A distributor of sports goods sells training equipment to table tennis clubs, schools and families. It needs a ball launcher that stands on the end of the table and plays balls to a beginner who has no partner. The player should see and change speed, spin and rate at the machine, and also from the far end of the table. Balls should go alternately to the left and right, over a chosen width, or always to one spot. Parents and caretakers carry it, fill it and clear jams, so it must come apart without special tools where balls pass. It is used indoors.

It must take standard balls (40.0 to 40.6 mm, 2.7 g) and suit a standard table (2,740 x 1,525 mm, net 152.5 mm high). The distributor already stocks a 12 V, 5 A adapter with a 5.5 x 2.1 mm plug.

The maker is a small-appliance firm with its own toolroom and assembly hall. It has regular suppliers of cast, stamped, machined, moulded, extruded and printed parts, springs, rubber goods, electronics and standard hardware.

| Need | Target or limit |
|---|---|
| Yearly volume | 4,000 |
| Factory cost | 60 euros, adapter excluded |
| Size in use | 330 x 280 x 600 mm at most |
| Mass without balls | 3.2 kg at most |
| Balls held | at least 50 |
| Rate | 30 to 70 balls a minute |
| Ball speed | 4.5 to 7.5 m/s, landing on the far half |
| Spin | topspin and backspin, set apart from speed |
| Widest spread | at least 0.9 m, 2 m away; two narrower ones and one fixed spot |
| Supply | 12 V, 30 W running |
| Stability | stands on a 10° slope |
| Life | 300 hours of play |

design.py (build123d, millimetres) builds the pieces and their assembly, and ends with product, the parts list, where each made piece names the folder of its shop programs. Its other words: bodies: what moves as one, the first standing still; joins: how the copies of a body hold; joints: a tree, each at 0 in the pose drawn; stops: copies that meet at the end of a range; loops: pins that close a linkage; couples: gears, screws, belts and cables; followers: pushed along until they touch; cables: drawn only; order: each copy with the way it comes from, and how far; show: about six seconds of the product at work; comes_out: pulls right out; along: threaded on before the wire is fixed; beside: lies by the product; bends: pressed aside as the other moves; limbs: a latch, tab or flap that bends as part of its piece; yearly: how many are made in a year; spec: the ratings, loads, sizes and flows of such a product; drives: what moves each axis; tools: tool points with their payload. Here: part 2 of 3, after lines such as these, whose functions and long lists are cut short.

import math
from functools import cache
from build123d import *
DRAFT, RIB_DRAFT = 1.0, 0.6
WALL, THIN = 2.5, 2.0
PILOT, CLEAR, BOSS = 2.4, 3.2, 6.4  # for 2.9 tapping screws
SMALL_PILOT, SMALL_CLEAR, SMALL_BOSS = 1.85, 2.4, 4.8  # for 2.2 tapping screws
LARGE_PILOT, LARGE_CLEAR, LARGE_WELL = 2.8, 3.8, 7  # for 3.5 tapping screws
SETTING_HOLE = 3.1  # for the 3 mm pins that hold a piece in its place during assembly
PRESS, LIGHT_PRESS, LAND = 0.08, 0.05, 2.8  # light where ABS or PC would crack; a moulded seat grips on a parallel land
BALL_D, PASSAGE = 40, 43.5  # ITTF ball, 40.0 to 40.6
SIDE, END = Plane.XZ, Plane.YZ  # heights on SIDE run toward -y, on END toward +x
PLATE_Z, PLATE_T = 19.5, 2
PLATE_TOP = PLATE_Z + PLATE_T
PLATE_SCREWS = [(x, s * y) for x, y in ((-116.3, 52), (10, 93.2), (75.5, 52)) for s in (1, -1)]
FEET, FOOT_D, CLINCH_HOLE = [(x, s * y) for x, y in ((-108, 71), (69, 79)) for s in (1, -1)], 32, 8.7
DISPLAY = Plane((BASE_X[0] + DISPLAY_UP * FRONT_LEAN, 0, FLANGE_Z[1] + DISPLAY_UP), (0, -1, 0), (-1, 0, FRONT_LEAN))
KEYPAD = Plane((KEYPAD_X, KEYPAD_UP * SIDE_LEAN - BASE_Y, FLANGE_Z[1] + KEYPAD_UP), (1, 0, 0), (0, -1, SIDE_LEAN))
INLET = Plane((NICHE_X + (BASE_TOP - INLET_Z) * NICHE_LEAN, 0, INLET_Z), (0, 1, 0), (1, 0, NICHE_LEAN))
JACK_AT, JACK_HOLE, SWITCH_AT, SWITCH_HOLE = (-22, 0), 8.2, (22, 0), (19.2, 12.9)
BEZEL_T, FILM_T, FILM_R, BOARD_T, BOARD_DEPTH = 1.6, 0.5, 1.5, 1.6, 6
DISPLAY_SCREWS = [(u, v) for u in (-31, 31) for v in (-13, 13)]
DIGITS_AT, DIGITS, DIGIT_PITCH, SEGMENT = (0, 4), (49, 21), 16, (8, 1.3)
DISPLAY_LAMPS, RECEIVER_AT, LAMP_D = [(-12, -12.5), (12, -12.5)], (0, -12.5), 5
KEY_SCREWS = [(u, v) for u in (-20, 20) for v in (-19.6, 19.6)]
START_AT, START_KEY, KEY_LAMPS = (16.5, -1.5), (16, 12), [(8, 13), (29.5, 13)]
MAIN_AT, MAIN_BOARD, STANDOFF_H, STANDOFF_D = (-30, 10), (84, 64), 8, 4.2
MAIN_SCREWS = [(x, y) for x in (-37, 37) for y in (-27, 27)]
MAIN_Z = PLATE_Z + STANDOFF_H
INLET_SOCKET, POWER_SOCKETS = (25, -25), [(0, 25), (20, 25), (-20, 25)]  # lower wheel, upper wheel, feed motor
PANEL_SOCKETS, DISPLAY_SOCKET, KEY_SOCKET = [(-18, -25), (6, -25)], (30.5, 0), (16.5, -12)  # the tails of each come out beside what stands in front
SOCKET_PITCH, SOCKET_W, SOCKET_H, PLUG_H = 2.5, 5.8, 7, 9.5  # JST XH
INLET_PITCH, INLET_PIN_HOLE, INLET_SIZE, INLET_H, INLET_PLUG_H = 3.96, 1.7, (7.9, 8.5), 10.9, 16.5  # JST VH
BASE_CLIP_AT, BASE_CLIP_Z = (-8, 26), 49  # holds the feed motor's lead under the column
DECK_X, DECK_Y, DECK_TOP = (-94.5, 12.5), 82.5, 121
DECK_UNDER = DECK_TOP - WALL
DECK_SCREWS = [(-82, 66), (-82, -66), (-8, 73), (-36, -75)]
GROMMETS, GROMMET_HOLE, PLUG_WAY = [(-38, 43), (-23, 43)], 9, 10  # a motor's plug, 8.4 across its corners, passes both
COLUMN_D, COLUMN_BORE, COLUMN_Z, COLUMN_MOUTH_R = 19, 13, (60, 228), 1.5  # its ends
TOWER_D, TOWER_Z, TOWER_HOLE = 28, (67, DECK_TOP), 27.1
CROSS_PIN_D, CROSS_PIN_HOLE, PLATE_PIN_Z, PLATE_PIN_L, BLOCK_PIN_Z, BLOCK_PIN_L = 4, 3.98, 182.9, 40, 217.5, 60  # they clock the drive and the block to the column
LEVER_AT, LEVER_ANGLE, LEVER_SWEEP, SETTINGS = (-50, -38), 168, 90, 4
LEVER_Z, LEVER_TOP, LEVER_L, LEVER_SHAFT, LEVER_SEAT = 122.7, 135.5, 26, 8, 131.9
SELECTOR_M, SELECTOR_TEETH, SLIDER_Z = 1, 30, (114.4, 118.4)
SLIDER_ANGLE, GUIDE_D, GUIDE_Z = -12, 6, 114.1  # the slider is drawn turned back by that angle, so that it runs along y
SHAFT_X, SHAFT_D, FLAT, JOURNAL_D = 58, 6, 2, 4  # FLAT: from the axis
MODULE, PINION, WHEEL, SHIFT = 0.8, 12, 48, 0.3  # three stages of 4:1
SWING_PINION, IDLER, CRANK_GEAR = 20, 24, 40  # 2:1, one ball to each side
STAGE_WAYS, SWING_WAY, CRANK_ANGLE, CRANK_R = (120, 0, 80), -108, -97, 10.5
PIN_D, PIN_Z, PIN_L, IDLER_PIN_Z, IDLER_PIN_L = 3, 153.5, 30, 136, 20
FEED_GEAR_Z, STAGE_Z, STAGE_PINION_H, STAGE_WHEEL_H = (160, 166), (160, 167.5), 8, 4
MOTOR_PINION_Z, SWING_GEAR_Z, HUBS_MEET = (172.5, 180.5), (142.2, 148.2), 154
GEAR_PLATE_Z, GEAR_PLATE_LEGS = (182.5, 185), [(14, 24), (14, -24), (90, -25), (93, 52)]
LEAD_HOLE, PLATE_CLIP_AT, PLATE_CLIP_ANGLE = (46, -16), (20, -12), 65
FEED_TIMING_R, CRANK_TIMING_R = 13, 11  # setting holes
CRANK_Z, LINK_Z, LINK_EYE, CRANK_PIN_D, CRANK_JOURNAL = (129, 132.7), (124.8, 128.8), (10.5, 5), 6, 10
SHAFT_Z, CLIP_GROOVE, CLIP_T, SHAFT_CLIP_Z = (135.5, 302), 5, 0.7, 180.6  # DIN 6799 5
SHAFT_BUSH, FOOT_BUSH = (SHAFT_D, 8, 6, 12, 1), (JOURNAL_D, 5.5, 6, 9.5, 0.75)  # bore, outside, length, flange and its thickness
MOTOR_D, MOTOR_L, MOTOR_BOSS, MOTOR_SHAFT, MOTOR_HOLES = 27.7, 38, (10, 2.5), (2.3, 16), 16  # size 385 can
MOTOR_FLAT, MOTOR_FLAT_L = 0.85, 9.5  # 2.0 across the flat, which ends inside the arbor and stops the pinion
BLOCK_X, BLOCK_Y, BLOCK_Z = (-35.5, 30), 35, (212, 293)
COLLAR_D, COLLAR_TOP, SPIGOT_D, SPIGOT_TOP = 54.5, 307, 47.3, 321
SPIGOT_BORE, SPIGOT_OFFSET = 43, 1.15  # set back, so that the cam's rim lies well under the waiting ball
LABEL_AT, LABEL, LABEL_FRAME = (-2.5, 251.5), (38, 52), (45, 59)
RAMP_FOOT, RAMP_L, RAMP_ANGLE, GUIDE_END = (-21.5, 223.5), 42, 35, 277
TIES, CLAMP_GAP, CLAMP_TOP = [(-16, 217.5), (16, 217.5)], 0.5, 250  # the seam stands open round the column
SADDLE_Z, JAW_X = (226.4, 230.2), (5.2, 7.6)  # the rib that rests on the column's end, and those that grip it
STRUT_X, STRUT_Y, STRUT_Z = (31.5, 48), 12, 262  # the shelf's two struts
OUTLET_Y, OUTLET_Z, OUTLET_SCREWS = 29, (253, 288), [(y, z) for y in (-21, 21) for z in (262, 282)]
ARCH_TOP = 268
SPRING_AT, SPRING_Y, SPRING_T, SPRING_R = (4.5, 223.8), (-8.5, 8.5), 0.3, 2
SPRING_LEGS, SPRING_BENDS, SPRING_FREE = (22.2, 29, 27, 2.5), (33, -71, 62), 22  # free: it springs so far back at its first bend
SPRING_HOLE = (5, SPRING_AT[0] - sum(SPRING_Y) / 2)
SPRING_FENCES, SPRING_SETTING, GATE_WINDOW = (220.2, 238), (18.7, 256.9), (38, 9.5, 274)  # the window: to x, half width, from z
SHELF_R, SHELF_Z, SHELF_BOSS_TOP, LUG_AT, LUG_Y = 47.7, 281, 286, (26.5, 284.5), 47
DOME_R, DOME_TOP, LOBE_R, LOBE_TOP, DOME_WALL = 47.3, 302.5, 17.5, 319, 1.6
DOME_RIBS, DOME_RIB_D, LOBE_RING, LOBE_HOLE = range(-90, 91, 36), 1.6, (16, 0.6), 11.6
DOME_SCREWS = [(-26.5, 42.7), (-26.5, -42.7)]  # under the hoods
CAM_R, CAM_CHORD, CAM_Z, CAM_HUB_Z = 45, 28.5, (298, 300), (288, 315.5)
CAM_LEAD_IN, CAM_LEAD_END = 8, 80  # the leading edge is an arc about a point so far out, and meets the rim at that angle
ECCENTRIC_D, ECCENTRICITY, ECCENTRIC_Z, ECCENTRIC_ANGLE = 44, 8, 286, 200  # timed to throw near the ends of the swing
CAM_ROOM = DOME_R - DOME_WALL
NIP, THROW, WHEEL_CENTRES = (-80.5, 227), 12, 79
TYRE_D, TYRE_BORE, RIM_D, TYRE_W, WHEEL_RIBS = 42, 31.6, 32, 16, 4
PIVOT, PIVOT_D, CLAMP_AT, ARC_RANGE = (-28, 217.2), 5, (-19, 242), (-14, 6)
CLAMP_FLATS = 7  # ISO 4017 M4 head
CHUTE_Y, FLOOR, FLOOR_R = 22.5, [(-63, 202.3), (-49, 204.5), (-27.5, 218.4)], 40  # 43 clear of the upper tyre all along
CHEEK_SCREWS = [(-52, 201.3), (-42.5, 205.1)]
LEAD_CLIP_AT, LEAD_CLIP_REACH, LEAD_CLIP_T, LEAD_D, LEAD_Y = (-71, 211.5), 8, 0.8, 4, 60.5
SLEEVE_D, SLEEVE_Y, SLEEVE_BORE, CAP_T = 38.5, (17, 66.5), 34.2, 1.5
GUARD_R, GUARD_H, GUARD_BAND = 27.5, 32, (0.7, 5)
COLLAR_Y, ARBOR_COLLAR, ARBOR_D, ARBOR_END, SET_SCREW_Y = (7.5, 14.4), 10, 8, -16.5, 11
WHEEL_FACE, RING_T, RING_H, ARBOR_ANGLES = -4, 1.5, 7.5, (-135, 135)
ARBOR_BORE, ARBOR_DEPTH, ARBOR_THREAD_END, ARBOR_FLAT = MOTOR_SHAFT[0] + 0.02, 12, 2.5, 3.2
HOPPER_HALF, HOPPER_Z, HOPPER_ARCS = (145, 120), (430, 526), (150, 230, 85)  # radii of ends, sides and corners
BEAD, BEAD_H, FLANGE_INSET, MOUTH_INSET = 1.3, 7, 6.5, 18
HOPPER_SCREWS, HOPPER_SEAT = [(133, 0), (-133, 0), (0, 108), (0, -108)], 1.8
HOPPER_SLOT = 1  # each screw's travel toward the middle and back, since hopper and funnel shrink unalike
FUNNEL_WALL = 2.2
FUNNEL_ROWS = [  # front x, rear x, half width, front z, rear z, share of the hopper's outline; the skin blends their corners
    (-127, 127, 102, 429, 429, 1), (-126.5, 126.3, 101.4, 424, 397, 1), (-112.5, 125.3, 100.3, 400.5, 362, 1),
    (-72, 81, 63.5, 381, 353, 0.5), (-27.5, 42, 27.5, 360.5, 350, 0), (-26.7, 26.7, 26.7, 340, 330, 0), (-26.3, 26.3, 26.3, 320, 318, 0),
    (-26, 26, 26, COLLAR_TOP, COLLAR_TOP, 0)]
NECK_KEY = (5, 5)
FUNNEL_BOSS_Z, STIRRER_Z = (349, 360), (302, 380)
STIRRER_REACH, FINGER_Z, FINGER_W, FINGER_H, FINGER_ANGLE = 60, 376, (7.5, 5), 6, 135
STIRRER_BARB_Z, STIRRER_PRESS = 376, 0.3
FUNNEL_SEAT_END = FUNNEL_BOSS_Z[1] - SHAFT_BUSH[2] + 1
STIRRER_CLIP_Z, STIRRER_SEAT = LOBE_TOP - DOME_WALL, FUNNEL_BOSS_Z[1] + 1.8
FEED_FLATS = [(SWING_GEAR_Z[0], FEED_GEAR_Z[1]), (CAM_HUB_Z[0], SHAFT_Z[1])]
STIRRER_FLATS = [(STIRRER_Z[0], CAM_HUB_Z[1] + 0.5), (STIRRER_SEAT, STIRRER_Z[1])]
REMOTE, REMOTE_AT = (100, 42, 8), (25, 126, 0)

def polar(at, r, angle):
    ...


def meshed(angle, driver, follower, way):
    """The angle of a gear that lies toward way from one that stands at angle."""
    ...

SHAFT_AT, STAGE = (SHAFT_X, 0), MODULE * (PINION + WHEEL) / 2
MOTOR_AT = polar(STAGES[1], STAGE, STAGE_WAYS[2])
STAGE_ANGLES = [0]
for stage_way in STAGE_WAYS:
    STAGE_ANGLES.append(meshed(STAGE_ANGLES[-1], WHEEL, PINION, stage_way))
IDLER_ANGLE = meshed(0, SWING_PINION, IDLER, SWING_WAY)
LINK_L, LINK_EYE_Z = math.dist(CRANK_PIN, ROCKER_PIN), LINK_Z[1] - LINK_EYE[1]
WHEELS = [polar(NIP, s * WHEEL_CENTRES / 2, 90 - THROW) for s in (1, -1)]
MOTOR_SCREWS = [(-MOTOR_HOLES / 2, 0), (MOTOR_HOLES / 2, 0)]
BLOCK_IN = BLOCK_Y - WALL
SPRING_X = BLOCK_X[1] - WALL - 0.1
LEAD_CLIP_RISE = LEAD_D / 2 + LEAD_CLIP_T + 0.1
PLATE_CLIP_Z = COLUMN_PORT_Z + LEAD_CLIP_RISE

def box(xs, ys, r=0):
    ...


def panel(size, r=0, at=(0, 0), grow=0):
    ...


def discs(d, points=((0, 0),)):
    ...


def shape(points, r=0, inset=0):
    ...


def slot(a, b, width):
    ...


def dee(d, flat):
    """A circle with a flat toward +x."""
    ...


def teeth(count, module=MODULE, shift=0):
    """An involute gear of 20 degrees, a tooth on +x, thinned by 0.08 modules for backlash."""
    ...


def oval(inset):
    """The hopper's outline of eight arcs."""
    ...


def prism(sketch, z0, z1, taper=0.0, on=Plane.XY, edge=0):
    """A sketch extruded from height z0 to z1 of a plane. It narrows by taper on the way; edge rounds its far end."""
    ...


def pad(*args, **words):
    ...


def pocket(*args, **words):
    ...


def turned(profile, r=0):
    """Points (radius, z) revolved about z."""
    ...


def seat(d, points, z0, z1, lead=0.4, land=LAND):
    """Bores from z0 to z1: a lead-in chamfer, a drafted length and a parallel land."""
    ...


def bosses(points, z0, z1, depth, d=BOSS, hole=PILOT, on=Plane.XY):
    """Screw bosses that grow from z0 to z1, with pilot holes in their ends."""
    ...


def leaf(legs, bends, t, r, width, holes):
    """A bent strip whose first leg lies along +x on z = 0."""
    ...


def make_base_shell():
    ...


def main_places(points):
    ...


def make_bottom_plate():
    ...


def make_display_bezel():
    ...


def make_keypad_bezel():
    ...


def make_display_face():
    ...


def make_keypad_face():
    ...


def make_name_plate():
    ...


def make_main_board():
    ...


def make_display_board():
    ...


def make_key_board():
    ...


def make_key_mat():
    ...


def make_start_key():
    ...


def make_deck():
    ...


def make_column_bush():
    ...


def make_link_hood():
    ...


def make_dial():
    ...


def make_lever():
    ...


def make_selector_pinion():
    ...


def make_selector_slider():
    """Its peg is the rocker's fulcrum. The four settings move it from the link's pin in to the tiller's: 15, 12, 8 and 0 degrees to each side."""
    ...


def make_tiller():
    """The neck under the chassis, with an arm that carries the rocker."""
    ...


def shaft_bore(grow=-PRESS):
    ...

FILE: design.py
def make_motor_pinion():
    height, flat = MOTOR_PINION_Z[1] - MOTOR_PINION_Z[0], GEAR_PLATE_Z[1] - MOTOR_SHAFT[1] + MOTOR_FLAT_L - MOTOR_PINION_Z[0]
    with BuildPart() as p:
        pad(teeth(PINION, shift=SHIFT), 0, height)
        pocket(dee(MOTOR_SHAFT[0] - PRESS, MOTOR_FLAT - PRESS / 2), 0, flat)
        pocket(discs(MOTOR_SHAFT[0] - PRESS), height, flat)
        pocket(discs(MOTOR_SHAFT[0] + 1), height, height - 0.7, 45)
    return p.part


def make_stage_gear():
    top = STAGE_PINION_H + STAGE_WHEEL_H
    with BuildPart() as p:
        pad(teeth(PINION, shift=SHIFT), 0, STAGE_PINION_H)
        pad(teeth(WHEEL, shift=-SHIFT), STAGE_PINION_H, top)
        pocket(discs(32) - discs(7.5), top, STAGE_PINION_H + THIN)
        seat(PIN_D + 0.12, [(0, 0)], 0, top, 0.3, 8)
    return p.part


def feed_gear_dish():
    return prism(discs(32) - discs(11), FEED_GEAR_Z[1], FEED_GEAR_Z[0] + WALL)


def make_feed_gear():
    """With its setting hole over that of the chassis, and the crank gear pinned to the swing box, the swing is in time with the feed."""
    low, top = FEED_GEAR_Z
    with BuildPart() as p:
        pad(teeth(WHEEL, shift=-SHIFT), low, top)
        add(feed_gear_dish(), mode=Mode.SUBTRACT)
        pocket(discs(SETTING_HOLE, [(-FEED_TIMING_R, 0)]), low, top)
        pad(discs(11), low, HUBS_MEET, DRAFT)
        pocket(shaft_bore(), low - 2, top)
        pocket(discs(SHAFT_D + 0.4), HUBS_MEET, low - 2, DRAFT)
    return p.part


def make_swing_pinion():
    with BuildPart() as p:
        pad(teeth(SWING_PINION), *SWING_GEAR_Z)
        pad(discs(11), SWING_GEAR_Z[1], HUBS_MEET, DRAFT)
        pocket(shaft_bore(), *SWING_GEAR_Z)
        pocket(discs(SHAFT_D + 0.4), HUBS_MEET, SWING_GEAR_Z[1], DRAFT)
    return p.part


def make_idler():
    low, top = SWING_GEAR_Z
    with BuildPart() as p:
        pad(teeth(IDLER), low, top)
        pocket(discs(13) - discs(7), top, top - 3)
        seat(PIN_D + 0.12, [(0, 0)], low, top, 0.3, 6)
    return p.part


def crank_gear_dish():
    return prism(discs(26) - discs(12), SWING_GEAR_Z[1], SWING_GEAR_Z[1] - 3)


def make_crank_gear():
    low, top = SWING_GEAR_Z
    with BuildPart() as p:
        pad(teeth(CRANK_GEAR).rotate(Axis.Z, meshed(IDLER_ANGLE, IDLER, CRANK_GEAR, SWING_WAY) - CRANK_ANGLE), low, top)
        add(crank_gear_dish(), mode=Mode.SUBTRACT)
        pocket(discs(SETTING_HOLE, [(-CRANK_TIMING_R, 0)]), low, top)
        pocket(dee(7.6, 2.8), low, top)
    return p.part


def make_crank():
    low, top = CRANK_Z
    pin = [(CRANK_R, 0)]
    with BuildPart() as p:
        pad(discs(18) + slot((0, 0), pin[0], 10), top, low, DRAFT)
        pad(discs(CRANK_JOURNAL), top, SWING_GEAR_Z[0], RIB_DRAFT)
        pad(dee(7.5, 2.75), SWING_GEAR_Z[0], SWING_GEAR_Z[1] - 0.1)
        pocket(discs(PILOT), SWING_GEAR_Z[1], SWING_GEAR_Z[1] - 9.5, RIB_DRAFT)
        pocket(discs(5.5), low, SWING_GEAR_Z[1] - 11, DRAFT)
        pad(discs(CRANK_PIN_D, pin), low, LINK_EYE_Z - 0.2)
        pocket(discs(PILOT, pin), LINK_EYE_Z - 0.2, top, RIB_DRAFT)
    return p.part


def make_link():
    low, top = LINK_Z
    ends = [(0, 0), (LINK_L, 0)]
    with BuildPart() as p:
        pad(slot(*ends, 4.5) + discs(LINK_EYE[0], ends), top, low, DRAFT)
        pad(discs(LINK_EYE[0] - 0.6), low, LINK_EYE_Z, DRAFT)
        seat(CRANK_PIN_D + 0.2, ends[:1], top, LINK_EYE_Z)
        seat(CRANK_PIN_D + 0.15, ends[1:], low, top)
    return p.part


def shaft_profile(low, top, clips, journal=0):
    r, c = SHAFT_D / 2, 0.5
    foot = [(JOURNAL_D / 2 - c, low), (JOURNAL_D / 2, low + c), (JOURNAL_D / 2, journal), (r - c, journal), (r, journal + c)] if journal else [(r - c, low), (r, low + c)]
    grooves = [q for z in clips for q in ((r, z), (CLIP_GROOVE / 2, z), (CLIP_GROOVE / 2, z + CLIP_T + 0.05), (r, z + CLIP_T + 0.05))]
    return [(0, low), *foot, *grooves, (r, top - c), (r - c, top), (0, top)]


def make_feed_shaft():
    with BuildPart() as p:
        add(turned(shaft_profile(*SHAFT_Z, [SHAFT_CLIP_Z], SWING_GEAR_Z[0])))
        for span in FEED_FLATS:
            pocket(box((FLAT, SHAFT_D), (-SHAFT_D, SHAFT_D)), *span)
    return p.part


def make_stirrer_shaft():
    """It can rise in its bush by more than it enters the cam: the hopper always seats, and the shaft drops in when the flats meet."""
    with BuildPart() as p:
        add(turned(shaft_profile(*STIRRER_Z, [STIRRER_CLIP_Z, STIRRER_BARB_Z])))
        for span in STIRRER_FLATS:
            pocket(box((FLAT, SHAFT_D), (-SHAFT_D, SHAFT_D)), *span)
    return p.part


# ---- Feed block
def block_body(inset):
    return prism(box((BLOCK_X[0] + inset, BLOCK_X[1] - inset), (BLOCK_Z[0] + inset, BLOCK_Z[1] - inset), 1 if inset else 2), 0, BLOCK_Y - inset, RIB_DRAFT, SIDE, 0 if inset else 1.5)


def outlet_pilots(reach):
    return [prism(discs(PILOT, [at]), BLOCK_X[0] + 8.5, reach, on=END) for at in OUTLET_SCREWS]


@cache
def block_half():
    """What the two halves share, as the one on -y."""
    (front, rear), (low, top), r, narrow = BLOCK_X, BLOCK_Z, PASSAGE / 2, SPIGOT_BORE / 2 - SPIGOT_OFFSET - 0.3
    ramp = [RAMP_FOOT, polar(RAMP_FOOT, RAMP_L, RAMP_ANGLE)]
    under = [polar(q, WALL, RAMP_ANGLE - 90) for q in ramp]
    collar = [(COLLAR_D / 2 - WALL, top - 1), (COLLAR_D / 2, top - 1), (COLLAR_D / 2, COLLAR_TOP - 0.3), (SPIGOT_D / 2, COLLAR_TOP), (SPIGOT_D / 2, SPIGOT_TOP - 0.8), (SPIGOT_D / 2 - 0.4, SPIGOT_TOP),
              (SPIGOT_D / 2 - 1, SPIGOT_TOP), (narrow, SPIGOT_TOP - 5), (narrow, COLLAR_TOP - THIN), (COLLAR_D / 2 - WALL, COLLAR_TOP - THIN - 0.8)]
    with BuildPart() as p:
        add(block_body(0))
        add(block_body(WALL), mode=Mode.SUBTRACT)
        pocket(discs(COLLAR_D - 2 * WALL), top - WALL - 1, top + 1)
        pad(box((-COLLAR_D / 2, WALL + 0.2 - COLLAR_D / 2), (GUIDE_END, top - 0.5)), BLOCK_IN, 0, RIB_DRAFT, SIDE)  # the waiting ball leans on this wall
        pad(box((-5, -3), (RAMP_FOOT[1] + 11, top - 1)), BLOCK_IN, r, RIB_DRAFT, SIDE)
        add(turned(collar) & prism(panel((80, 700)), 0, BLOCK_Y, on=SIDE))
        pocket(discs(SPIGOT_BORE, [(SPIGOT_OFFSET, 0)]), COLLAR_TOP - WALL - 1, SPIGOT_TOP)
        pad(shape(ramp + under[::-1]), BLOCK_IN, 0, RIB_DRAFT, SIDE)
        pad(box((-COLUMN_D / 2 - 0.5, SPRING_X - 1.4), SADDLE_Z), BLOCK_IN, 0, RIB_DRAFT, SIDE)
        for s in (1, -1):
            pad(box([s * x for x in JAW_X], (low + 1, SADDLE_Z[0] + 1)), BLOCK_IN, 0, RIB_DRAFT, SIDE)
        pad(box((-JAW_X[0] - 1, JAW_X[0] + 1), (low + 1, BLOCK_PIN_Z + 3.8)), BLOCK_IN, 0, RIB_DRAFT, SIDE)
        pocket(discs(CROSS_PIN_D + 0.6, [(0, BLOCK_PIN_Z)]), 0, BLOCK_PIN_L / 2 + 0.5 - LAND, RIB_DRAFT, SIDE)
        pocket(discs(CROSS_PIN_D + 0.02, [(0, BLOCK_PIN_Z)]), 0, BLOCK_PIN_L / 2 + 0.5, on=SIDE)
        for zs in (SADDLE_Z, *((z - 1, z + 1) for z in SPRING_FENCES)):  # their ends keep the spring upright
            pad(box((SPRING_X - 2, rear - 1), zs), BLOCK_IN, SPRING_Y[1] + 0.1, RIB_DRAFT, SIDE)
        pad(box((TIES[1][0], SPRING_X - 1.4), (SPRING_FENCES[0] - 1, SPRING_FENCES[0] + 1)), BLOCK_IN, 0, RIB_DRAFT, SIDE)  # with the saddle, it traps the spring's nut
        for x, z in TIES:
            pad(box((x - 1, x + 1), (z, SADDLE_Z[0] + (1 if x > 0 else -1.5))) + box((x - 2.6, x + 2.6), (low + 1, z)), BLOCK_IN, 0, RIB_DRAFT, SIDE)
        pad(box((rear - 1, STRUT_X[0] + 0.1), (STRUT_Z, STRUT_Z + 3.5)), 0, STRUT_Y + 3, RIB_DRAFT, SIDE)  # the shelf's struts bear on this rail
        add(prism(discs(COLUMN_D), low - 1, SADDLE_Z[1]) & prism(box((-COLUMN_D, COLUMN_D), (low - 2, COLUMN_Z[1] + 0.1)), 0, COLUMN_D, RIB_DRAFT, SIDE), mode=Mode.SUBTRACT)
        for y, z in OUTLET_SCREWS[:2]:
            pad(box((front + 1, front + 10), (z - 2.8, z + 2.8)), BLOCK_IN, -y - 3, RIB_DRAFT, SIDE)
        mouth = CHUTE_Y + WALL + 0.6
        pocket(shape([(1, ARCH_TOP + 2), (-16, ARCH_TOP - 1), (-17.5, 257), (-mouth, 256), (-mouth, low - 1), (1, low - 1)]), front - 1, front + WALL + 0.5, on=END)
        pocket(box((front - 1, RAMP_FOOT[0] - 0.5), (low - 1, low + WALL + 1)), 0, mouth, RIB_DRAFT, SIDE)
        pad(box((PIVOT[0] - 1.2, PIVOT[0] + 1.2), (low + 1, PIVOT[1] + 6)), BLOCK_IN, CHUTE_Y + WALL + 0.2, RIB_DRAFT, SIDE)
        pad(discs(PIVOT_D + 0.2, [PIVOT]), BLOCK_IN, CHUTE_Y, RIB_DRAFT, SIDE, 0.4)
        pad(slot(*((LUG_AT[0], LUG_AT[1] + s * 2.5) for s in (1, -1)), BOSS - 0.3), BLOCK_Y - 2, LUG_Y - THIN, RIB_DRAFT, SIDE)
        pocket(discs(PILOT, [LUG_AT]), LUG_Y - THIN, LUG_Y - THIN - 9, RIB_DRAFT, SIDE)
        pocket(discs(2 * CAM_ROOM, [SHAFT_AT]), SHELF_Z + THIN, DOME_TOP - DOME_WALL)
        pocket(box((rear - WALL - 1, rear + 1), (GATE_WINDOW[2], SHELF_Z + THIN + 1)), 0, GATE_WINDOW[1], RIB_DRAFT, SIDE)
        add(outlet_pilots(front - 1), mode=Mode.SUBTRACT)
        pocket(box((front, rear + 1), (low - 1, CLAMP_TOP)), 0, CLAMP_GAP / 2, on=SIDE)
    return p.part


def make_block_near_half():
    with BuildPart() as p:
        add(block_half())
        pad(panel(LABEL_FRAME, 2.5, LABEL_AT), BLOCK_Y, BLOCK_Y + 1.2, 20, SIDE)
        pocket(panel(LABEL, FILM_R, LABEL_AT, 0.15), BLOCK_Y + 0.6, BLOCK_Y + 2, on=SIDE)
        bosses(TIES, BLOCK_IN, CLAMP_GAP / 2, 31.5, LARGE_WELL - 0.5, LARGE_PILOT, SIDE)
    return p.part


def spring_screw_hole(reach):
    return prism(discs(CLEAR, [SPRING_AT]), SPRING_X - 0.5, reach, on=END) + prism(discs(6.2, [SPRING_AT]), SPRING_X + THIN, reach, on=END)


def make_block_far_half():
    clamp_r, clamp_angle = math.dist(PIVOT, CLAMP_AT), math.degrees(math.atan2(CLAMP_AT[1] - PIVOT[1], CLAMP_AT[0] - PIVOT[0]))
    with BuildPart() as p:
        add(block_half().mirror(SIDE))
        pad(discs(LARGE_WELL + 3.6, TIES) + shape([TIES[0], *(polar(polar(RAMP_FOOT, reach, RAMP_ANGLE), 1, RAMP_ANGLE - 90) for reach in (0, 8))]), -BLOCK_IN, -CLAMP_GAP / 2, RIB_DRAFT, SIDE)
        pocket(discs(LARGE_WELL + 0.5, TIES), -BLOCK_Y - 2, -WALL - 0.5, RIB_DRAFT, SIDE)
        pocket(discs(LARGE_CLEAR, TIES), 0, -WALL - 0.5, on=SIDE)
        pad(discs(BOSS + 0.6, [SPRING_SETTING]), -BLOCK_IN, -GATE_WINDOW[1], RIB_DRAFT, SIDE)  # a setting pin in it holds the spring forward while the cam goes in
        pocket(discs(SETTING_HOLE + 0.5, [SPRING_SETTING]), -GATE_WINDOW[1], -BLOCK_Y, RIB_DRAFT, SIDE)
        with BuildSketch(SIDE.offset(1 - BLOCK_IN)):  # the arc slot of the head's clamp
            SlotArc(Edge.make_circle(clamp_r, Plane((*PIVOT, 0)), clamp_angle - ARC_RANGE[1] + 0.2, clamp_angle - ARC_RANGE[0] - 0.2), 4.3)
        extrude(amount=-6, mode=Mode.SUBTRACT)
        pad(panel((NECK_KEY[0] - 0.4, NECK_KEY[1]), at=(0, COLLAR_TOP + NECK_KEY[1] / 2 - 0.5)), -SPIGOT_D / 2 + 0.5, -COLLAR_D / 2 + 1.5, on=SIDE)
        add(spring_screw_hole(BLOCK_X[1] + 1), mode=Mode.SUBTRACT)
    return p.part


def make_outlet_plate():
    with BuildPart() as p:
        with BuildSketch():
            add(box((-OUTLET_Y, OUTLET_Y), OUTLET_Z, 5))
            add(discs(2 * CHUTE_Y, [(0, ARCH_TOP - CHUTE_Y)]), mode=Mode.SUBTRACT)
        extrude(amount=-THIN, taper=8)
        pocket(discs(CLEAR, OUTLET_SCREWS), 0, -THIN)
    return p.part


def make_retaining_spring():
    """Its tip presses on the cam's eccentric. Its nose carries the waiting ball, and swings 8 mm back to drop it."""
    return leaf(SPRING_LEGS, SPRING_BENDS, SPRING_T, SPRING_R, SPRING_Y[1] - SPRING_Y[0], [SPRING_HOLE])


def lug_holes(reach):
    at = [(LUG_AT[0] - SHAFT_X, LUG_AT[1])]
    return [prism(discs(CLEAR, at), s * (LUG_Y - THIN - 0.3), s * reach, on=SIDE) for s in (1, -1)]


def shelf_rooms():
    """The bay for the block, the notch for the open spring, and the tray for the cam."""
    return [prism(box((-60, GATE_WINDOW[0] - SHAFT_X), (-GATE_WINDOW[1], GATE_WINDOW[1])), SHELF_Z + THIN + 1, SHELF_Z, DRAFT), prism(box((-60, BLOCK_X[1] - SHAFT_X + 0.3), (-BLOCK_Y - 0.4, BLOCK_Y + 0.4)), BLOCK_Z[1], SHELF_Z - 5, RIB_DRAFT), prism(discs(2 * CAM_ROOM + 0.2), BLOCK_Z[1], SHELF_Z + THIN, DRAFT)]


def make_shelf():
    top, rear = BLOCK_Z[1], BLOCK_X[1] - SHAFT_X
    with BuildPart() as p:
        pad(discs(2 * SHELF_R), top, SHELF_Z, DRAFT)
        for s in (1, -1):  # hoods over the block's two bosses
            pad(box((rear - 8.5, rear + 8), (s * (BLOCK_Y + 0.3), s * LUG_Y), 1.5), top, SHELF_Z - 3, RIB_DRAFT)
            hollow = (s * (BLOCK_Y - 1), s * (LUG_Y - THIN + 0.1))
            pocket(box((rear - 7, rear + 0.3), hollow) + (box((rear, rear + 6.3), hollow) - discs(2 * SHELF_R - 1)), SHELF_Z - 3, top - THIN, RIB_DRAFT)
        add(shelf_rooms(), mode=Mode.SUBTRACT)
        with BuildPart():
            for y in (STRUT_Y, -STRUT_Y):
                pad(box((STRUT_X[0] - SHAFT_X, STRUT_X[1] - SHAFT_X), (y - 0.9, y + 0.9)), SHELF_Z, STRUT_Z, RIB_DRAFT)
            pocket(shape([(x - SHAFT_X, z) for x, z in ((STRUT_X[0] + 2.5, STRUT_Z), (STRUT_X[1], STRUT_Z), (STRUT_X[1], SHELF_Z - 1))]), -BLOCK_Y, BLOCK_Y, on=SIDE)
        pad(discs(SHAFT_BUSH[1] + 4.4), SHELF_Z + THIN, SHELF_BOSS_TOP, DRAFT)
        seat(SHAFT_BUSH[1] - LIGHT_PRESS, [(0, 0)], SHELF_BOSS_TOP, SHELF_Z)
        pocket(discs(SMALL_CLEAR, DOME_SCREWS), top - THIN, top)
        add(lug_holes(LUG_Y + 1), mode=Mode.SUBTRACT)
    return p.part


def dome_body(inset):
    return prism(discs(2 * (DOME_R - inset)), BLOCK_Z[1], DOME_TOP - inset, DRAFT, edge=0 if inset else 0.8) + prism(discs(2 * (LOBE_R - inset)), DOME_TOP - 3, LOBE_TOP - inset, DRAFT, edge=0 if inset else 0.8)


def collar_notch():
    return prism(discs(COLLAR_D + 0.8, [(-SHAFT_X, 0)]), BLOCK_Z[1], DOME_TOP, DRAFT)


def make_cam_cover():
    with BuildPart() as p:
        add(dome_body(0))
        for x, y in DOME_SCREWS:
            pad(slot((x, y), (x * 0.92, y * 0.92), SMALL_BOSS), BLOCK_Z[1], BLOCK_Z[1] + 7, DRAFT)
        pad(discs(DOME_RIB_D, [polar((0, 0), DOME_R - 0.3, a) for a in DOME_RIBS]), BLOCK_Z[1], DOME_TOP - 1, DRAFT)
        pad(discs(LOBE_RING[0]), LOBE_TOP, LOBE_TOP + LOBE_RING[1], 20)
        add(dome_body(DOME_WALL), mode=Mode.SUBTRACT)
        pad(discs(2 * LOBE_R) - discs(2 * LOBE_R - 2.4), DOME_TOP - DOME_WALL, CAM_Z[1] + 0.3)  # keeps the cam down
        pocket(discs(SMALL_PILOT, DOME_SCREWS), BLOCK_Z[1], BLOCK_Z[1] + 5.5, RIB_DRAFT)
        add(collar_notch(), mode=Mode.SUBTRACT)
        seat(LOBE_HOLE, [(0, 0)], LOBE_TOP + LOBE_RING[1], LOBE_TOP - DOME_WALL, 0.8)
    return p.part


def make_feed_cam():
    """An escapement: the flat side lets one ball down onto the spring; then the disc carries the queue while the eccentric lets the spring open."""
    under, top = CAM_Z
    lead_in, eccentric = polar((0, 0), CAM_LEAD_IN, CAM_LEAD_END), [polar((0, 0), ECCENTRICITY, ECCENTRIC_ANGLE)]
    with BuildPart() as p:
        with BuildSketch(Plane.XY.offset(top)) as disc:
            with BuildLine():
                rim = CenterArc((0, 0), CAM_R, CAM_LEAD_END, -225)
                edge = CenterArc(lead_in, CAM_R - CAM_LEAD_IN, CAM_LEAD_END, 90)
                Line(edge @ 1, rim @ 1)
            make_face()
            add(box((-2 * CAM_R, -CAM_CHORD), (-CAM_R, CAM_R)), mode=Mode.SUBTRACT)
            fillet([v for v in disc.vertices() if v.X < 0], 6)
            add(discs(ECCENTRIC_D, eccentric))
        extrude(amount=under - top, dir=(0, 0, 1))
        pad(discs(ECCENTRIC_D, eccentric), under, ECCENTRIC_Z, RIB_DRAFT, edge=0.6)
        pocket(discs(ECCENTRIC_D - 3.2, eccentric), ECCENTRIC_Z, under, RIB_DRAFT)
        pad(discs(11), under, CAM_HUB_Z[0], RIB_DRAFT)
        pad(discs(11), top, CAM_HUB_Z[1], RIB_DRAFT)
        pocket(shaft_bore(0.4), CAM_HUB_Z[0], STIRRER_Z[0], RIB_DRAFT)
        pocket(shaft_bore(0.4), CAM_HUB_Z[1], STIRRER_Z[0], RIB_DRAFT)  # the coupling of the stirrer's shaft
        pocket(discs(SHAFT_D + 2), CAM_HUB_Z[1], CAM_HUB_Z[1] - 1, 45)
    return p.part


# ---- Head
def cheek_rear():
    """What both cheeks share: the lower edge, and the part that lies in the block."""
    return [(-53, 197.3), (-41, 201.4), (PIVOT[0] - 2, PIVOT[1] - 4.8), (PIVOT[0] + 4.2, PIVOT[1] - 3.6), (PIVOT[0] + 4.2, 233)]


def make_head_bracket():
    inner, outer = -CHUTE_Y, -CHUTE_Y - WALL
    front = [polar(w, 14, 180 - THROW) for w in WHEELS]
    lobe = [(CLAMP_AT[0] + 6, CLAMP_AT[1] - 3.5), (CLAMP_AT[0] + 6, CLAMP_AT[1] + 6)]
    plate = [*front, WHEELS[1], (-66, 200), *cheek_rear(), *lobe, (-33, 251), (-50, 251), WHEELS[0]]
    under = [(x + 0.6, z - t) for (x, z), t in zip(FLOOR, (2, 3.1, 3.1))]
    with BuildSketch() as floor:
        add(shape(FLOOR + under[::-1]))
        fillet([v for v in floor.vertices() if abs(v.X - FLOOR[1][0]) < 1], FLOOR_R)
    with BuildPart() as p:
        pad(shape(plate), inner, outer, on=SIDE)
        for reach in (13, -4):  # ribs between the sleeves
            pad(slot(*(polar(w, reach, 180 - THROW) for w in WHEELS), 2), outer, outer - (3 if reach > 0 else 6), DRAFT, SIDE)
        pad(discs(SLEEVE_D, WHEELS), inner, -SLEEVE_Y[1], RIB_DRAFT, SIDE)
        pad(discs(SLEEVE_D, WHEELS), inner, -SLEEVE_Y[0], DRAFT, SIDE)
        pocket(discs(SLEEVE_BORE, WHEELS), -SLEEVE_Y[1], -SLEEVE_Y[0] - WALL, RIB_DRAFT, SIDE)
        pocket(discs(MOTOR_BOSS[0] + 0.2, WHEELS), 0, inner, on=SIDE)
        pocket(discs(2.7, [polar(w, x, -THROW) for w in WHEELS for x, _ in MOTOR_SCREWS]), 0, inner, on=SIDE)
        add(lead_notches(), mode=Mode.SUBTRACT)
        pad(floor.sketch, inner, CHUTE_Y, RIB_DRAFT, SIDE)
        bosses(CHEEK_SCREWS, inner, CHUTE_Y, 9, SMALL_BOSS, SMALL_PILOT, SIDE)
        pocket(discs(3, CHEEK_SCREWS), outer, 5, RIB_DRAFT, SIDE)
        pad(discs(11.5, [CLAMP_AT]), outer, -BLOCK_IN, DRAFT, SIDE)
        with BuildSketch(SIDE.offset(inner)), Locations(CLAMP_AT):
            RegularPolygon((CLAMP_FLATS - PRESS) / 2, 6, major_radius=False)
        extrude(amount=-5, mode=Mode.SUBTRACT)
        pocket(discs(4.2, [CLAMP_AT]), inner, -BLOCK_IN, on=SIDE)
        pocket(discs(PIVOT_D + 0.2, [PIVOT]) + discs(CLEAR, [LEAD_CLIP_AT]), inner + 0.5, outer, on=SIDE)
    return p.part


def lead_notches():
    return [prism(box((x + 14, x + 22), (z - 2.5, z + 2.5)), -SLEEVE_Y[1], 9 - SLEEVE_Y[1], 3, SIDE) for x, z in WHEELS]


def make_chute_cheek():
    outline = [(-69, 203), *cheek_rear(), (-26, 251), (-33, 251), (-52, 243), (-56.5, 215), (-69, 210.5)]
    with BuildPart() as p:
        pad(shape(outline, 1), 0, WALL, 5)
        pocket(discs(SMALL_CLEAR, CHEEK_SCREWS), 0, WALL)
        pocket(discs(PIVOT_D + 0.2, [PIVOT]), 0, WALL)
    return p.part


def make_motor_cap():
    """A soft plug with a ring barb."""
    r = SLEEVE_BORE / 2
    with BuildPart() as p:
        pad(discs(SLEEVE_D - 0.9), 0, CAP_T, DRAFT, edge=1)
        add(turned([(r - 2, 0), (r - 0.1, 0), (r - 0.1, -1), (r + 0.3, -1.4), (r + 0.3, -1.9), (r - 0.4, -3), (r - 1.9, -3)]))
    return p.part

def make_guard():
    with BuildPart() as p:
        pad(discs(2 * GUARD_R), 0, GUARD_H, RIB_DRAFT)
        pad(discs(2 * (GUARD_R + GUARD_BAND[0])) & box((-40, 40), (0.6, 40)), 0, GUARD_BAND[1], DRAFT)
        pocket(discs(2 * GUARD_R - 4), GUARD_H, THIN, RIB_DRAFT)
        pocket(box((-40, 40), (-40, 0)), GUARD_H, THIN, DRAFT)
        pad(discs(2.8, [(s * (GUARD_R - 1.5), 1) for s in (1, -1)]), THIN, GUARD_H, RIB_DRAFT)  # beads on the open edges
        pocket(box((-20, 20), (-40, 4.5 - GUARD_R)), 0, THIN)  # clears the ball
        pocket(discs(7), 0, THIN)
        pocket(discs(2.7, MOTOR_SCREWS), 0, THIN)
    return p.part


def arbor_profile():
    """Along the motor's shaft: z is -y."""
    r, collar, end = ARBOR_D / 2, ARBOR_COLLAR / 2, -ARBOR_END
    return [(0, -COLLAR_Y[1]), (collar - 0.4, -COLLAR_Y[1]), (collar, 0.4 - COLLAR_Y[1]), (collar, -COLLAR_Y[0]), (r, -COLLAR_Y[0]), (r, end - 2), (r - 0.9, end - 1.1), (1.5, end), (0, end)]


def make_arbor():
    with BuildPart() as p:
        add(turned(arbor_profile()))
        pocket(box((ARBOR_FLAT, ARBOR_D), (-ARBOR_D, ARBOR_D)), -COLLAR_Y[0], -ARBOR_END)
        pocket(discs(ARBOR_BORE), -COLLAR_Y[1], ARBOR_DEPTH - COLLAR_Y[1])
        pocket(discs(3, [(0, -SET_SCREW_Y)]), 0.8, ARBOR_COLLAR, on=END)
        pocket(discs(2.5, [(0, -SET_SCREW_Y)]), 0, 0.8, on=END)
    return p.part


def make_wheel():
    r, half, face = RIM_D / 2, TYRE_W / 2, -WHEEL_FACE
    with BuildPart() as p:
        add(turned([(0, -COLLAR_Y[0]), (6, -COLLAR_Y[0]), (6.2, face - THIN), (9.4, face - THIN), (10, -2), (r - 1.9, -2), (r - 1.8, -half), (r + 0.1, -half),
                    (r - 0.1, half), (r - 1.8, half), (r - 1.9, 0), (11.9, 0), (11.3, face), (0, face)]))
        for angle in range(45, 360, 360 // WHEEL_RIBS):
            pad(slot(polar((0, 0), 11, angle), polar((0, 0), r - 1.4, angle), 1.4), -0.5, face - 0.5, DRAFT)
        pocket(dee(ARBOR_D + 0.3, ARBOR_FLAT + 0.2), face, -COLLAR_Y[0], RIB_DRAFT)
    return p.part


def make_tyre():
    """Sponge, stretched on and bonded."""
    with BuildPart() as p:
        pad(discs(TYRE_D) - discs(TYRE_BORE), -TYRE_W / 2, TYRE_W / 2)
    return p.part


def make_wheel_ring():
    with BuildPart() as p:
        pad(discs(22.5), 0, RING_H, DRAFT, edge=1)
        pocket(discs(18.8), RING_H, RING_T, DRAFT)
        pocket(dee(ARBOR_D + 0.2, ARBOR_FLAT + 0.1), 0, RING_T)
    return p.part


# ---- Funnel and hopper
@cache
def funnel_body(inset, past=0):
    """The funnel's skin, or what lies inset from it; past runs it on beyond both ends."""
    around, steps = 24, 6
    rim = oval(MOUTH_INSET).wire()
    sections = []
    for k in range(around):
        cos, sin = polar((0, 0), 1, k * 360 / around)
        edge = rim.intersect(Edge.make_line((0, 0), (200 * cos * FUNNEL_ROWS[0][1] / FUNNEL_ROWS[0][2], 200 * sin)))[0]
        ex, ey = edge.X / FUNNEL_ROWS[0][1], edge.Y / FUNNEL_ROWS[0][2]
        corners = []
        for x0, x1, half, z0, z1, full in FUNNEL_ROWS:
            u, v = cos + full * (ex - cos), sin + full * (ey - sin)
            corners.append(Vector((x0 + x1) / 2 * u * u + (x1 - x0) / 2 * u, half * v, (z0 + z1) / 2 + (z1 - z0) / 2 * u))
        corners[0] += Vector(0, 0, past)
        corners[-1] -= Vector(0, 0, past)
        knees = [corners[0], *((a + b) / 2 for a, b in zip(corners[1:-2], corners[2:-1])), corners[-1]]
        line = []
        for i in range(len(knees) * steps - steps + 1):
            span = min(i // steps, len(knees) - 2)
            t, a, b, c = i / steps - span, knees[span], corners[span + 1], knees[span + 1]
            point, down = a * (1 - t) ** 2 + b * (2 * t * (1 - t)) + c * t ** 2, (b - a) * (1 - t) + (c - b) * t
            line.append((point, down))
        sections.append(line)
    wires = []
    for i in range(len(sections[0])):
        points = []
        for k, line in enumerate(sections):
            point, down = line[i]
            inward = (sections[(k + 1) % around][i][0] - sections[k - 1][i][0]).cross(down).normalized()
            points.append(point + Vector(inward.X, inward.Y, inward.Z if 0 < i < len(line) - 1 else 0) * inset)
        wires.append(Wire([Edge.make_spline(points, periodic=True, parameters=list(range(around + 1)))]))
    return Solid.make_loft(wires)


def neck_key_notch():
    return prism(panel((NECK_KEY[0], 8), at=(0, SPIGOT_D / 2 + 1)), COLLAR_TOP, COLLAR_TOP + NECK_KEY[1], DRAFT)


def make_funnel():
    top = HOPPER_Z[0]
    with BuildPart() as p:
        pad(oval(FLANGE_INSET), top, top - 4.5, DRAFT)
        pocket(oval(FLANGE_INSET + THIN), top - 4.5, top - WALL, DRAFT)
        pad(discs(SMALL_BOSS + 0.4, HOPPER_SCREWS), top - WALL, top - 6.5, DRAFT)
        add(funnel_body(0))
        add(funnel_body(FUNNEL_WALL, 2), mode=Mode.SUBTRACT)
        pocket(discs(SMALL_PILOT, HOPPER_SCREWS), top, top - 5.4, RIB_DRAFT)
        pad(discs(SHAFT_BUSH[1] + 4.4, [SHAFT_AT]), FUNNEL_BOSS_Z[1], FUNNEL_BOSS_Z[0], RIB_DRAFT)
        seat(SHAFT_BUSH[1] - LIGHT_PRESS, [SHAFT_AT], FUNNEL_BOSS_Z[1], FUNNEL_SEAT_END)
        pocket(discs(SHAFT_BUSH[1] + 0.3, [SHAFT_AT]), FUNNEL_BOSS_Z[0], FUNNEL_SEAT_END, DRAFT)
        add(neck_key_notch(), mode=Mode.SUBTRACT)
    return p.part


def hopper_body(inset):
    return prism(oval(BEAD + inset), HOPPER_Z[1], HOPPER_Z[0] + inset, DRAFT, edge=5 - inset)


def make_hopper():
    low, top = HOPPER_Z
    with BuildPart() as p:
        add(hopper_body(0))
        pad(oval(0), top, top - BEAD_H, DRAFT, edge=1)
        pad(oval(MOUTH_INSET + FUNNEL_WALL + 0.5), low + 1, low - 3, 4)
        add(hopper_body(WALL), mode=Mode.SUBTRACT)
        pocket(oval(MOUTH_INSET + FUNNEL_WALL + 2.2), low + WALL, low - 3, 4)
        for x, y in HOPPER_SCREWS:
            ends = [polar((x, y), s * HOPPER_SLOT / 2, math.degrees(math.atan2(y, x))) for s in (1, -1)]
            pocket(slot(*ends, SMALL_CLEAR), low, low + WALL)
            pocket(slot(*ends, SMALL_BOSS), low + HOPPER_SEAT, low + WALL)
    return p.part


def make_stirrer():
    """Its soft fingers sweep over the middle of the neck, through the balls that arch there; a bead in its bore catches in a groove of the shaft."""
    root, tip = (w / 2 for w in FINGER_W)
    reach = STIRRER_REACH - tip
    fingers = (shape([(0, root), (-reach, tip), (-reach, -tip), (0, -root), (reach, -tip), (reach, tip)]) + discs(2 * tip, [(-reach, 0), (reach, 0)])).rotate(Axis.Z, FINGER_ANGLE)
    with BuildPart() as p:
        for s in (1, -1):
            pad(fingers, FINGER_Z, FINGER_Z + s * FINGER_H / 2, 5, edge=1.5)
        pad(discs(13), FINGER_Z, STIRRER_SEAT, DRAFT)
        pad(discs(13), FINGER_Z, STIRRER_Z[1] + 4, DRAFT, edge=3)
        pocket(shaft_bore(-STIRRER_PRESS), STIRRER_SEAT, STIRRER_Z[1] + 1)
        pad(discs(SHAFT_D) - discs(CLIP_GROOVE + 0.2), STIRRER_BARB_Z + 0.1, STIRRER_BARB_Z + CLIP_T - 0.05)
    return p.part


# ---- Bought parts
def make_screw(d, length, head, height, point):
    """A pan head screw with a cross recess."""
    with BuildPart() as p:
        add(turned([(0, -length), (d * 0.1 if point else d * 0.38, -length), (d / 2, (0.8 if point else 0.12) * d - length), (d / 2, 0), (0, 0)]))
        pad(discs(head), 0, height, edge=height * 0.55)
        for size in ((head * 0.55, head * 0.13), (head * 0.13, head * 0.55)):
            pocket(panel(size), height, height * 0.45)
    return p.part


def make_ring(bore, outside, t):
    with BuildPart() as p:
        pad(discs(outside) - discs(bore), 0, t)
    return p.part


def make_nut(d, flats, height):
    with BuildPart() as p:
        with BuildSketch():
            RegularPolygon(flats / 2, 6, major_radius=False)
        extrude(amount=height)
        c = flats * 0.06
        add(turned([(d / 2, 0), (flats / 2, 0), (flats * 0.58, c), (flats * 0.58, height - c), (flats / 2, height), (d / 2, height)]), mode=Mode.INTERSECT)
    return p.part


def make_lock_nut(d, flats, height, collar, top):
    """collar: the two diameters of the cone that holds its nylon ring."""
    with BuildPart() as p:
        add(make_nut(d, flats, height))
        add(turned([(d / 2, height), (collar[0] / 2, height), (collar[1] / 2, top), (d / 2, top)]))
    return p.part


def make_clamp_bolt():
    with BuildPart() as p:
        add(make_nut(2, CLAMP_FLATS, 2.8))
        pad(discs(4), 2.8, -16, edge=0.4)
    return p.part


def make_turned(*profile):
    with BuildPart() as p:
        add(turned(list(profile)))
    return p.part


def make_dowel(length, d=PIN_D):
    r, c = d / 2, d / 10
    return make_turned((0, 0), (r - c, 0), (r, c), (r, length - c), (r - c, length), (0, length))


def make_plain_bush(bore, outside, length, flange, t):
    """The flange stands on z = 0."""
    r = bore / 2 + 0.02
    return make_turned((r, t - length), (outside / 2 - 0.3, t - length), (outside / 2, t + 0.5 - length), (outside / 2, 0), (flange / 2, 0), (flange / 2, t), (r, t))


def make_clip(groove, outside, t, gap):
    with BuildPart() as p:
        add(make_ring(groove, outside, t))
        pocket(shape([(0, -gap / 2), (groove / 2, -gap / 2), (outside, -gap), (outside, gap), (groove / 2, gap / 2), (0, gap / 2)]), 0, t)
    return p.part


def make_snap_bush():
    """Slit, so that it goes over a lead whose plug is on."""
    r = PLUG_WAY / 2 - 0.05
    with BuildPart() as p:
        add(turned([(r - 1, -5.9), (r - 0.3, -5.9), (r + 0.4, -4.6), (r, -4.6), (r, 0), (r + 1, 0), (r + 1, 1), (r - 1, 1)]))
        pocket(panel((2 * PLUG_WAY, 2 * r - 2.7)), -5.9, -3.2)
        pocket(box((0, PLUG_WAY), (-0.25, 0.25)), -5.9, 1)
    return p.part


def make_grommet():
    """Slit, so that it goes over a lead whose plug is on."""
    bore, r = LEAD_D / 2 + 0.1, GROMMET_HOLE / 2
    with BuildPart() as p:
        add(turned([(bore, -WALL - 1.5), (r + 0.1, -WALL - 1.5), (r + 0.8, -WALL), (r, -WALL), (r, 0), (r + 1.5, 0), (r + 1, 2), (bore, 2.5)]))
        pocket(box((-0.1, 0.1), (0, GROMMET_HOLE)), -WALL - 1.5, 2.5)
    return p.part


def make_lead_clip():
    loop = [(LEAD_CLIP_REACH, LEAD_CLIP_RISE)]
    with BuildPart() as p:
        pad(box((-3.5, LEAD_CLIP_REACH), (0, LEAD_CLIP_T)) + discs(LEAD_D + 2 * LEAD_CLIP_T, loop), -3.5, 3.5, on=SIDE)
        pocket(discs(LEAD_D, loop), -3.5, 3.5, on=SIDE)
        pocket(discs(CLEAR), 0, LEAD_CLIP_T)
    return p.part


def make_cable_tie():
    with BuildPart() as p:
        pad(discs(LEAD_D + 2), -1.25, 1.25)
        pad(box((LEAD_D / 2 + 0.5, LEAD_D / 2 + 3.5), (-2, 2)), -2, 2)
        pocket(discs(LEAD_D), -2, 2)
    return p.part


def make_foot():
    r = FOOT_D / 2
    with BuildPart() as p:
        add(turned([(0, 0), (r, 0), (r, 9.5), (7, 11.5), (7, PLATE_Z), (3, PLATE_Z), (3, PLATE_Z + 11), (0, PLATE_Z + 11)]))
        fillet([e for e in p.edges().filter_by(GeomType.CIRCLE) if e.radius > r - 0.1], 1.5)
    return p.part


def make_motor():
    with BuildPart() as p:
        pad(discs(MOTOR_D), 0, -MOTOR_L, edge=1)
        pad(discs(MOTOR_BOSS[0]), -MOTOR_L - 2.5, MOTOR_BOSS[1])
        for x in (-11, 11):
            pad(panel((0.5, 2.8), at=(x, 0)), -MOTOR_L, -MOTOR_L - 4)
        pocket(discs(MOTOR_SHAFT[0] + 0.04), -MOTOR_L - 2, MOTOR_BOSS[1])
        pocket(discs(2.5, MOTOR_SCREWS), 0, -5)
    return p.part


def make_rotor():
    with BuildPart() as p:
        pad(discs(MOTOR_SHAFT[0]), -MOTOR_L - 1.9, MOTOR_SHAFT[1], edge=0.2)
        pocket(box((MOTOR_FLAT, 2), (-2, 2)), MOTOR_SHAFT[1], MOTOR_SHAFT[1] - MOTOR_FLAT_L)
    return p.part


def make_rocker_switch():
    with BuildPart() as p:
        pad(panel((21, 15)), 0, 2)
        pad(panel((19, 12.7)), 0, -11)
        pad(shape([(-8.3, 2), (8.3, 2), (8.3, 5.1), (-8.3, 2.1)]), -5, 5, on=SIDE)
        for x in (-3.5, 3.5):
            pad(panel((0.8, 4.8), at=(x, 0)), -11, -17.1)
    return p.part


def segments():
    length, width = SEGMENT
    with BuildSketch() as s:
        for k in (-1, 0, 1):
            x, y = DIGITS_AT[0] + k * DIGIT_PITCH - 0.5, DIGITS_AT[1]
            with Locations(*[(x, y + j * length) for j in (-1, 0, 1)]):
                SlotOverall(length - 1, width)
            with Locations(*[(x + i * (length + 1) / 2, y + j * length / 2) for i in (-1, 1) for j in (-1, 1)]):
                SlotOverall(length - 1.3, width, rotation=90)
            with Locations((x + length - 1, y - length)):
                Circle(0.8)
    return s.sketch


def make_digit_segments():
    with BuildPart() as p:
        pad(panel(DIGITS, at=DIGITS_AT, grow=-1), -BOARD_DEPTH, 1 - BOARD_DEPTH)
        pad(segments(), 1 - BOARD_DEPTH, BEZEL_T + FILM_T)
    return p.part


def make_digit_case():
    with BuildPart() as p:
        pad(panel(DIGITS, 0.5, DIGITS_AT), -BOARD_DEPTH, BEZEL_T + FILM_T - 0.1)
        add(make_digit_segments(), mode=Mode.SUBTRACT)
    return p.part


def make_lamp():
    with BuildPart() as p:
        pad(discs(LAMP_D + 0.8), -BOARD_DEPTH, 1 - BOARD_DEPTH)
        pad(discs(LAMP_D), -BOARD_DEPTH, BEZEL_T + 0.9, edge=0.8)
    return p.part


def make_socket(size, height=SOCKET_H):
    with BuildPart() as p:
        pad(panel(size), 0, height)
        pocket(panel(size, grow=-0.8), height, 1.5)
        pocket(panel((1.5, 2), at=(0, 0.4 - size[1] / 2)), height, 1.5)
    return p.part


def make_plug(size, height=PLUG_H):
    with BuildPart() as p:
        pad(panel(size, grow=-0.78), 1.5, height)
        pad(panel((1.4, 1.6), at=(0, 0.9 - size[1] / 2)), 2, height)
    return p.part


def remote_keys():
    return [(x, y) for x in (20, -6, -32) for y in (-9.5, 9.5)]


def make_remote_case():
    with BuildPart() as p:
        pad(panel(REMOTE[:2], 6), 0, REMOTE[2], edge=1.5)
    return p.part


def make_remote_key(d):
    with BuildPart() as p:
        pad(discs(d), REMOTE[2], REMOTE[2] + 1, edge=0.6)
    return p.part


def make_ball():
    with BuildPart() as p:
        Sphere(BALL_D / 2)
    return p.part


# ---- Places
def at(point, z=0, angle=0):
    return Location((*point, z), (0, 0, angle))


def down(point, z):
    """For what points the other way: a screw from below."""
    return Location((*point, z), (180, 0, 0))


def near(point, y, angle=0):
    """At (x, z) and y, with its z toward -y."""
    return Plane((point[0], y, point[1]), (1, 0, 0), (0, -1, 0)).location * Rot(0, 0, angle)


def far(point, y):
    return near(point, y) * Rot(180, 0, 0)


HOME = Location()
ON_DISPLAY, ON_KEYPAD, ON_INLET = DISPLAY.location, KEYPAD.location, INLET.location
BOARD_BACK, MAIN_TOP = -BOARD_DEPTH - BOARD_T, MAIN_Z + BOARD_T
SUPPLY, *SOCKETS_2 = [at(p, MAIN_TOP) for p in main_places([INLET_SOCKET, *POWER_SOCKETS])]
SOCKETS_6 = [at(p, MAIN_TOP) for p in main_places(PANEL_SOCKETS)] + [ON_DISPLAY * down(DISPLAY_SOCKET, BOARD_BACK) * Rot(0, 0, 90), ON_KEYPAD * down(KEY_SOCKET, BOARD_BACK)]
MOTORS = [near(w, SLEEVE_Y[0] + WALL, -THROW) for w in WHEELS] + [down(MOTOR_AT, GEAR_PLATE_Z[1])]
ROTORS = [place * Rot(0, 0, angle) for place, angle in zip(MOTORS, (*(a + THROW for a in ARBOR_ANGLES), -STAGE_ANGLES[3]))]
ARBORS = [near(w, 0, angle) for w, angle in zip(WHEELS, ARBOR_ANGLES)]
LEAD_CLIP = far(LEAD_CLIP_AT, CHUTE_Y + WALL)
FEED_CLIPS = [down(BASE_CLIP_AT, BASE_CLIP_Z), down(PLATE_CLIP_AT, PLATE_CLIP_Z) * Rot(0, 0, -PLATE_CLIP_ANGLE)]
OUTLET = Plane((BLOCK_X[0], 0, 0), (0, 1, 0), (1, 0, 0)).location
SPRING = Plane((SPRING_X, sum(SPRING_Y) / 2, SPRING_AT[1] - SPRING_HOLE[0]), (0, 0, 1), (-1, 0, 0)).location

if __name__ == "__main__":
    tapping = {length: make_screw(2.9, length, 5.5, 2.4, True) for length in (9.5, 16)}
    small_tapping = {length: make_screw(2.2, length, 4.2, 1.8, True) for length in (6.5, 9.5)}
    m3 = {length: make_screw(3, length, 5.6, 2.4, False) for length in (6, 8, 10)}
    m25 = {length: make_screw(2.5, length, 5, 2.1, False) for length in (6, 8)}
    washer, shaft_bush, e_clip = make_ring(3.2, 9, 0.8), make_plain_bush(*SHAFT_BUSH), make_clip(CLIP_GROOVE, 11, CLIP_T, 4.2)
    grommet, lead_clip, tie_screw = make_grommet(), make_lead_clip(), make_screw(3.5, 16, 6.6, 2.9, True)
    clinch_nut, standoff = make_turned((3, -0.9), (CLINCH_HOLE / 2, -0.9), (CLINCH_HOLE / 2, 0), (5.5, 0), (5.5, 4), (3, 4)), make_ring(3, STANDOFF_D, STANDOFF_H)
    jack = make_turned((0, -13), (3.25, -13), (3.25, -8), (4, -8), (4, 0), (5, 0), (5, 2), (2.85, 2), (2.85, -7), (1, -7), (1, 0), (0, 0))
    set_screw, thumb_nut = make_turned((0, -4), (1.15, -4), (1.5, -3.6), (1.5, 0), (0.8, 0), (0.8, -1.5), (0, -1.5)), make_turned((2, 0), (4, 0), (4, 5.2), (8, 5.2), (8, 9.2), (2, 9.2))
    foot, lamp, ball, motor, rotor, cable_tie = make_foot(), make_lamp(), make_ball(), make_motor(), make_rotor(), make_cable_tie()
    m3_nut, wheel_nut = make_lock_nut(3, 5.5, 2.4, (5.2, 4.4), 4), make_lock_nut(8, 13, 6.8, (12.2, 10.4), 9.2)
    column_bush, stage_gear, name_plate, gear_pin, remote_key = make_column_bush(), make_stage_gear(), make_name_plate(), make_dowel(PIN_L), make_remote_key(10)
    guard, motor_cap, arbor, wheel, tyre, wheel_ring = make_guard(), make_motor_cap(), make_arbor(), make_wheel(), make_tyre(), make_wheel_ring()
    sockets, plugs = ({n: make(((n + 1) * SOCKET_PITCH, SOCKET_W)) for n in (2, 6)} for make in (make_socket, make_plug))
    assembly = Compound(children=[
        HOME * make_base_shell(),  # Base shell-1
        at((0, 0), PLATE_Z) * make_bottom_plate(),  # Bottom plate-1
        *[down(p, PLATE_Z) * tapping[9.5] for p in PLATE_SCREWS],  # Plate screw
        *[at(p, PLATE_TOP) * clinch_nut for p in FEET],  # Clinch nut
        *[at(p) * foot for p in FEET],  # Foot
        *[at(p, PLATE_Z) * standoff for p in main_places(MAIN_SCREWS)],  # Standoff
        at(MAIN_AT, MAIN_Z) * make_main_board(),  # Main board-1
        *[at(p, MAIN_TOP) * m3[6] for p in main_places(MAIN_SCREWS)],  # Board screw
        SUPPLY * make_socket(INLET_SIZE, INLET_H),  # Inlet socket-1
        SUPPLY * make_plug(INLET_SIZE, INLET_PLUG_H),  # Inlet plug-1
        *[place * sockets[2] for place in SOCKETS_2],  # Power socket
        *[place * plugs[2] for place in SOCKETS_2],  # Power plug
        *[place * sockets[6] for place in SOCKETS_6],  # Panel socket
        *[place * plugs[6] for place in SOCKETS_6],  # Panel plug
        ON_INLET * at(JACK_AT) * jack,  # Jack-1
        ON_INLET * down(JACK_AT, -WALL) * make_nut(8, 13, 4),  # Jack nut-1
        ON_INLET * at(SWITCH_AT) * make_rocker_switch(),  # Power switch-1
        ON_DISPLAY * make_display_bezel(),  # Display bezel-1
        ON_DISPLAY * at((0, 0), BEZEL_T) * make_display_face(),  # Display face-1
        ON_DISPLAY * at((0, 0), BOARD_BACK) * make_display_board(),  # Display board-1
        ON_DISPLAY * make_digit_case(),  # Digit case-1
        ON_DISPLAY * make_digit_segments(),  # Digit segments-1
        ON_DISPLAY * at(RECEIVER_AT) * lamp,  # Receiver-1
        *[ON_DISPLAY * at(p) * lamp for p in DISPLAY_LAMPS],  # Lamp
        *[ON_DISPLAY * down(p, BOARD_BACK) * small_tapping[6.5] for p in DISPLAY_SCREWS],  # Panel screw
        ON_KEYPAD * make_keypad_bezel(),  # Keypad bezel-1
        ON_KEYPAD * at((0, 0), BEZEL_T) * make_keypad_face(),  # Keypad face-1
        ON_KEYPAD * make_key_mat(),  # Key mat-1
        ON_KEYPAD * at(START_AT) * make_start_key(),  # Start key-1
        ON_KEYPAD * at((0, 0), BOARD_BACK) * make_key_board(),  # Key board-1
        *[ON_KEYPAD * at(p) * lamp for p in KEY_LAMPS],  # Lamp
        *[ON_KEYPAD * down(p, BOARD_BACK) * small_tapping[6.5] for p in KEY_SCREWS],  # Panel screw
        HOME * make_deck(),  # Deck-1
        *[at(p, DECK_TOP) * tapping[9.5] for p in DECK_SCREWS],  # Deck screw
        *[at(p, DECK_TOP) * grommet for p in GROMMETS],  # Grommet
        *[at(p, DECK_UNDER - 3.5, 90) * cable_tie for p in GROMMETS],  # Cable tie
        at((0, 0), TOWER_Z[1]) * column_bush,  # Column bush-1
        down((0, 0), TOWER_Z[0]) * column_bush,  # Column bush-2
        HOME * make_link_hood(),  # Link hood-1
        at((0, 0), DECK_TOP) * make_dial(),  # Dial-1
        at(LEVER_AT, 0, LEVER_ANGLE) * make_lever(),  # Lever-1
        at(LEVER_AT, 0, LEVER_ANGLE) * make_selector_pinion(),  # Selector pinion-1
        at(LEVER_AT, LEVER_SEAT) * tapping[9.5],  # Lever screw-1
        at((0, 0), SLIDER_Z[0], SLIDER_ANGLE) * make_selector_slider(),  # Selector slider-1
        HOME * make_tiller(),  # Tiller-1
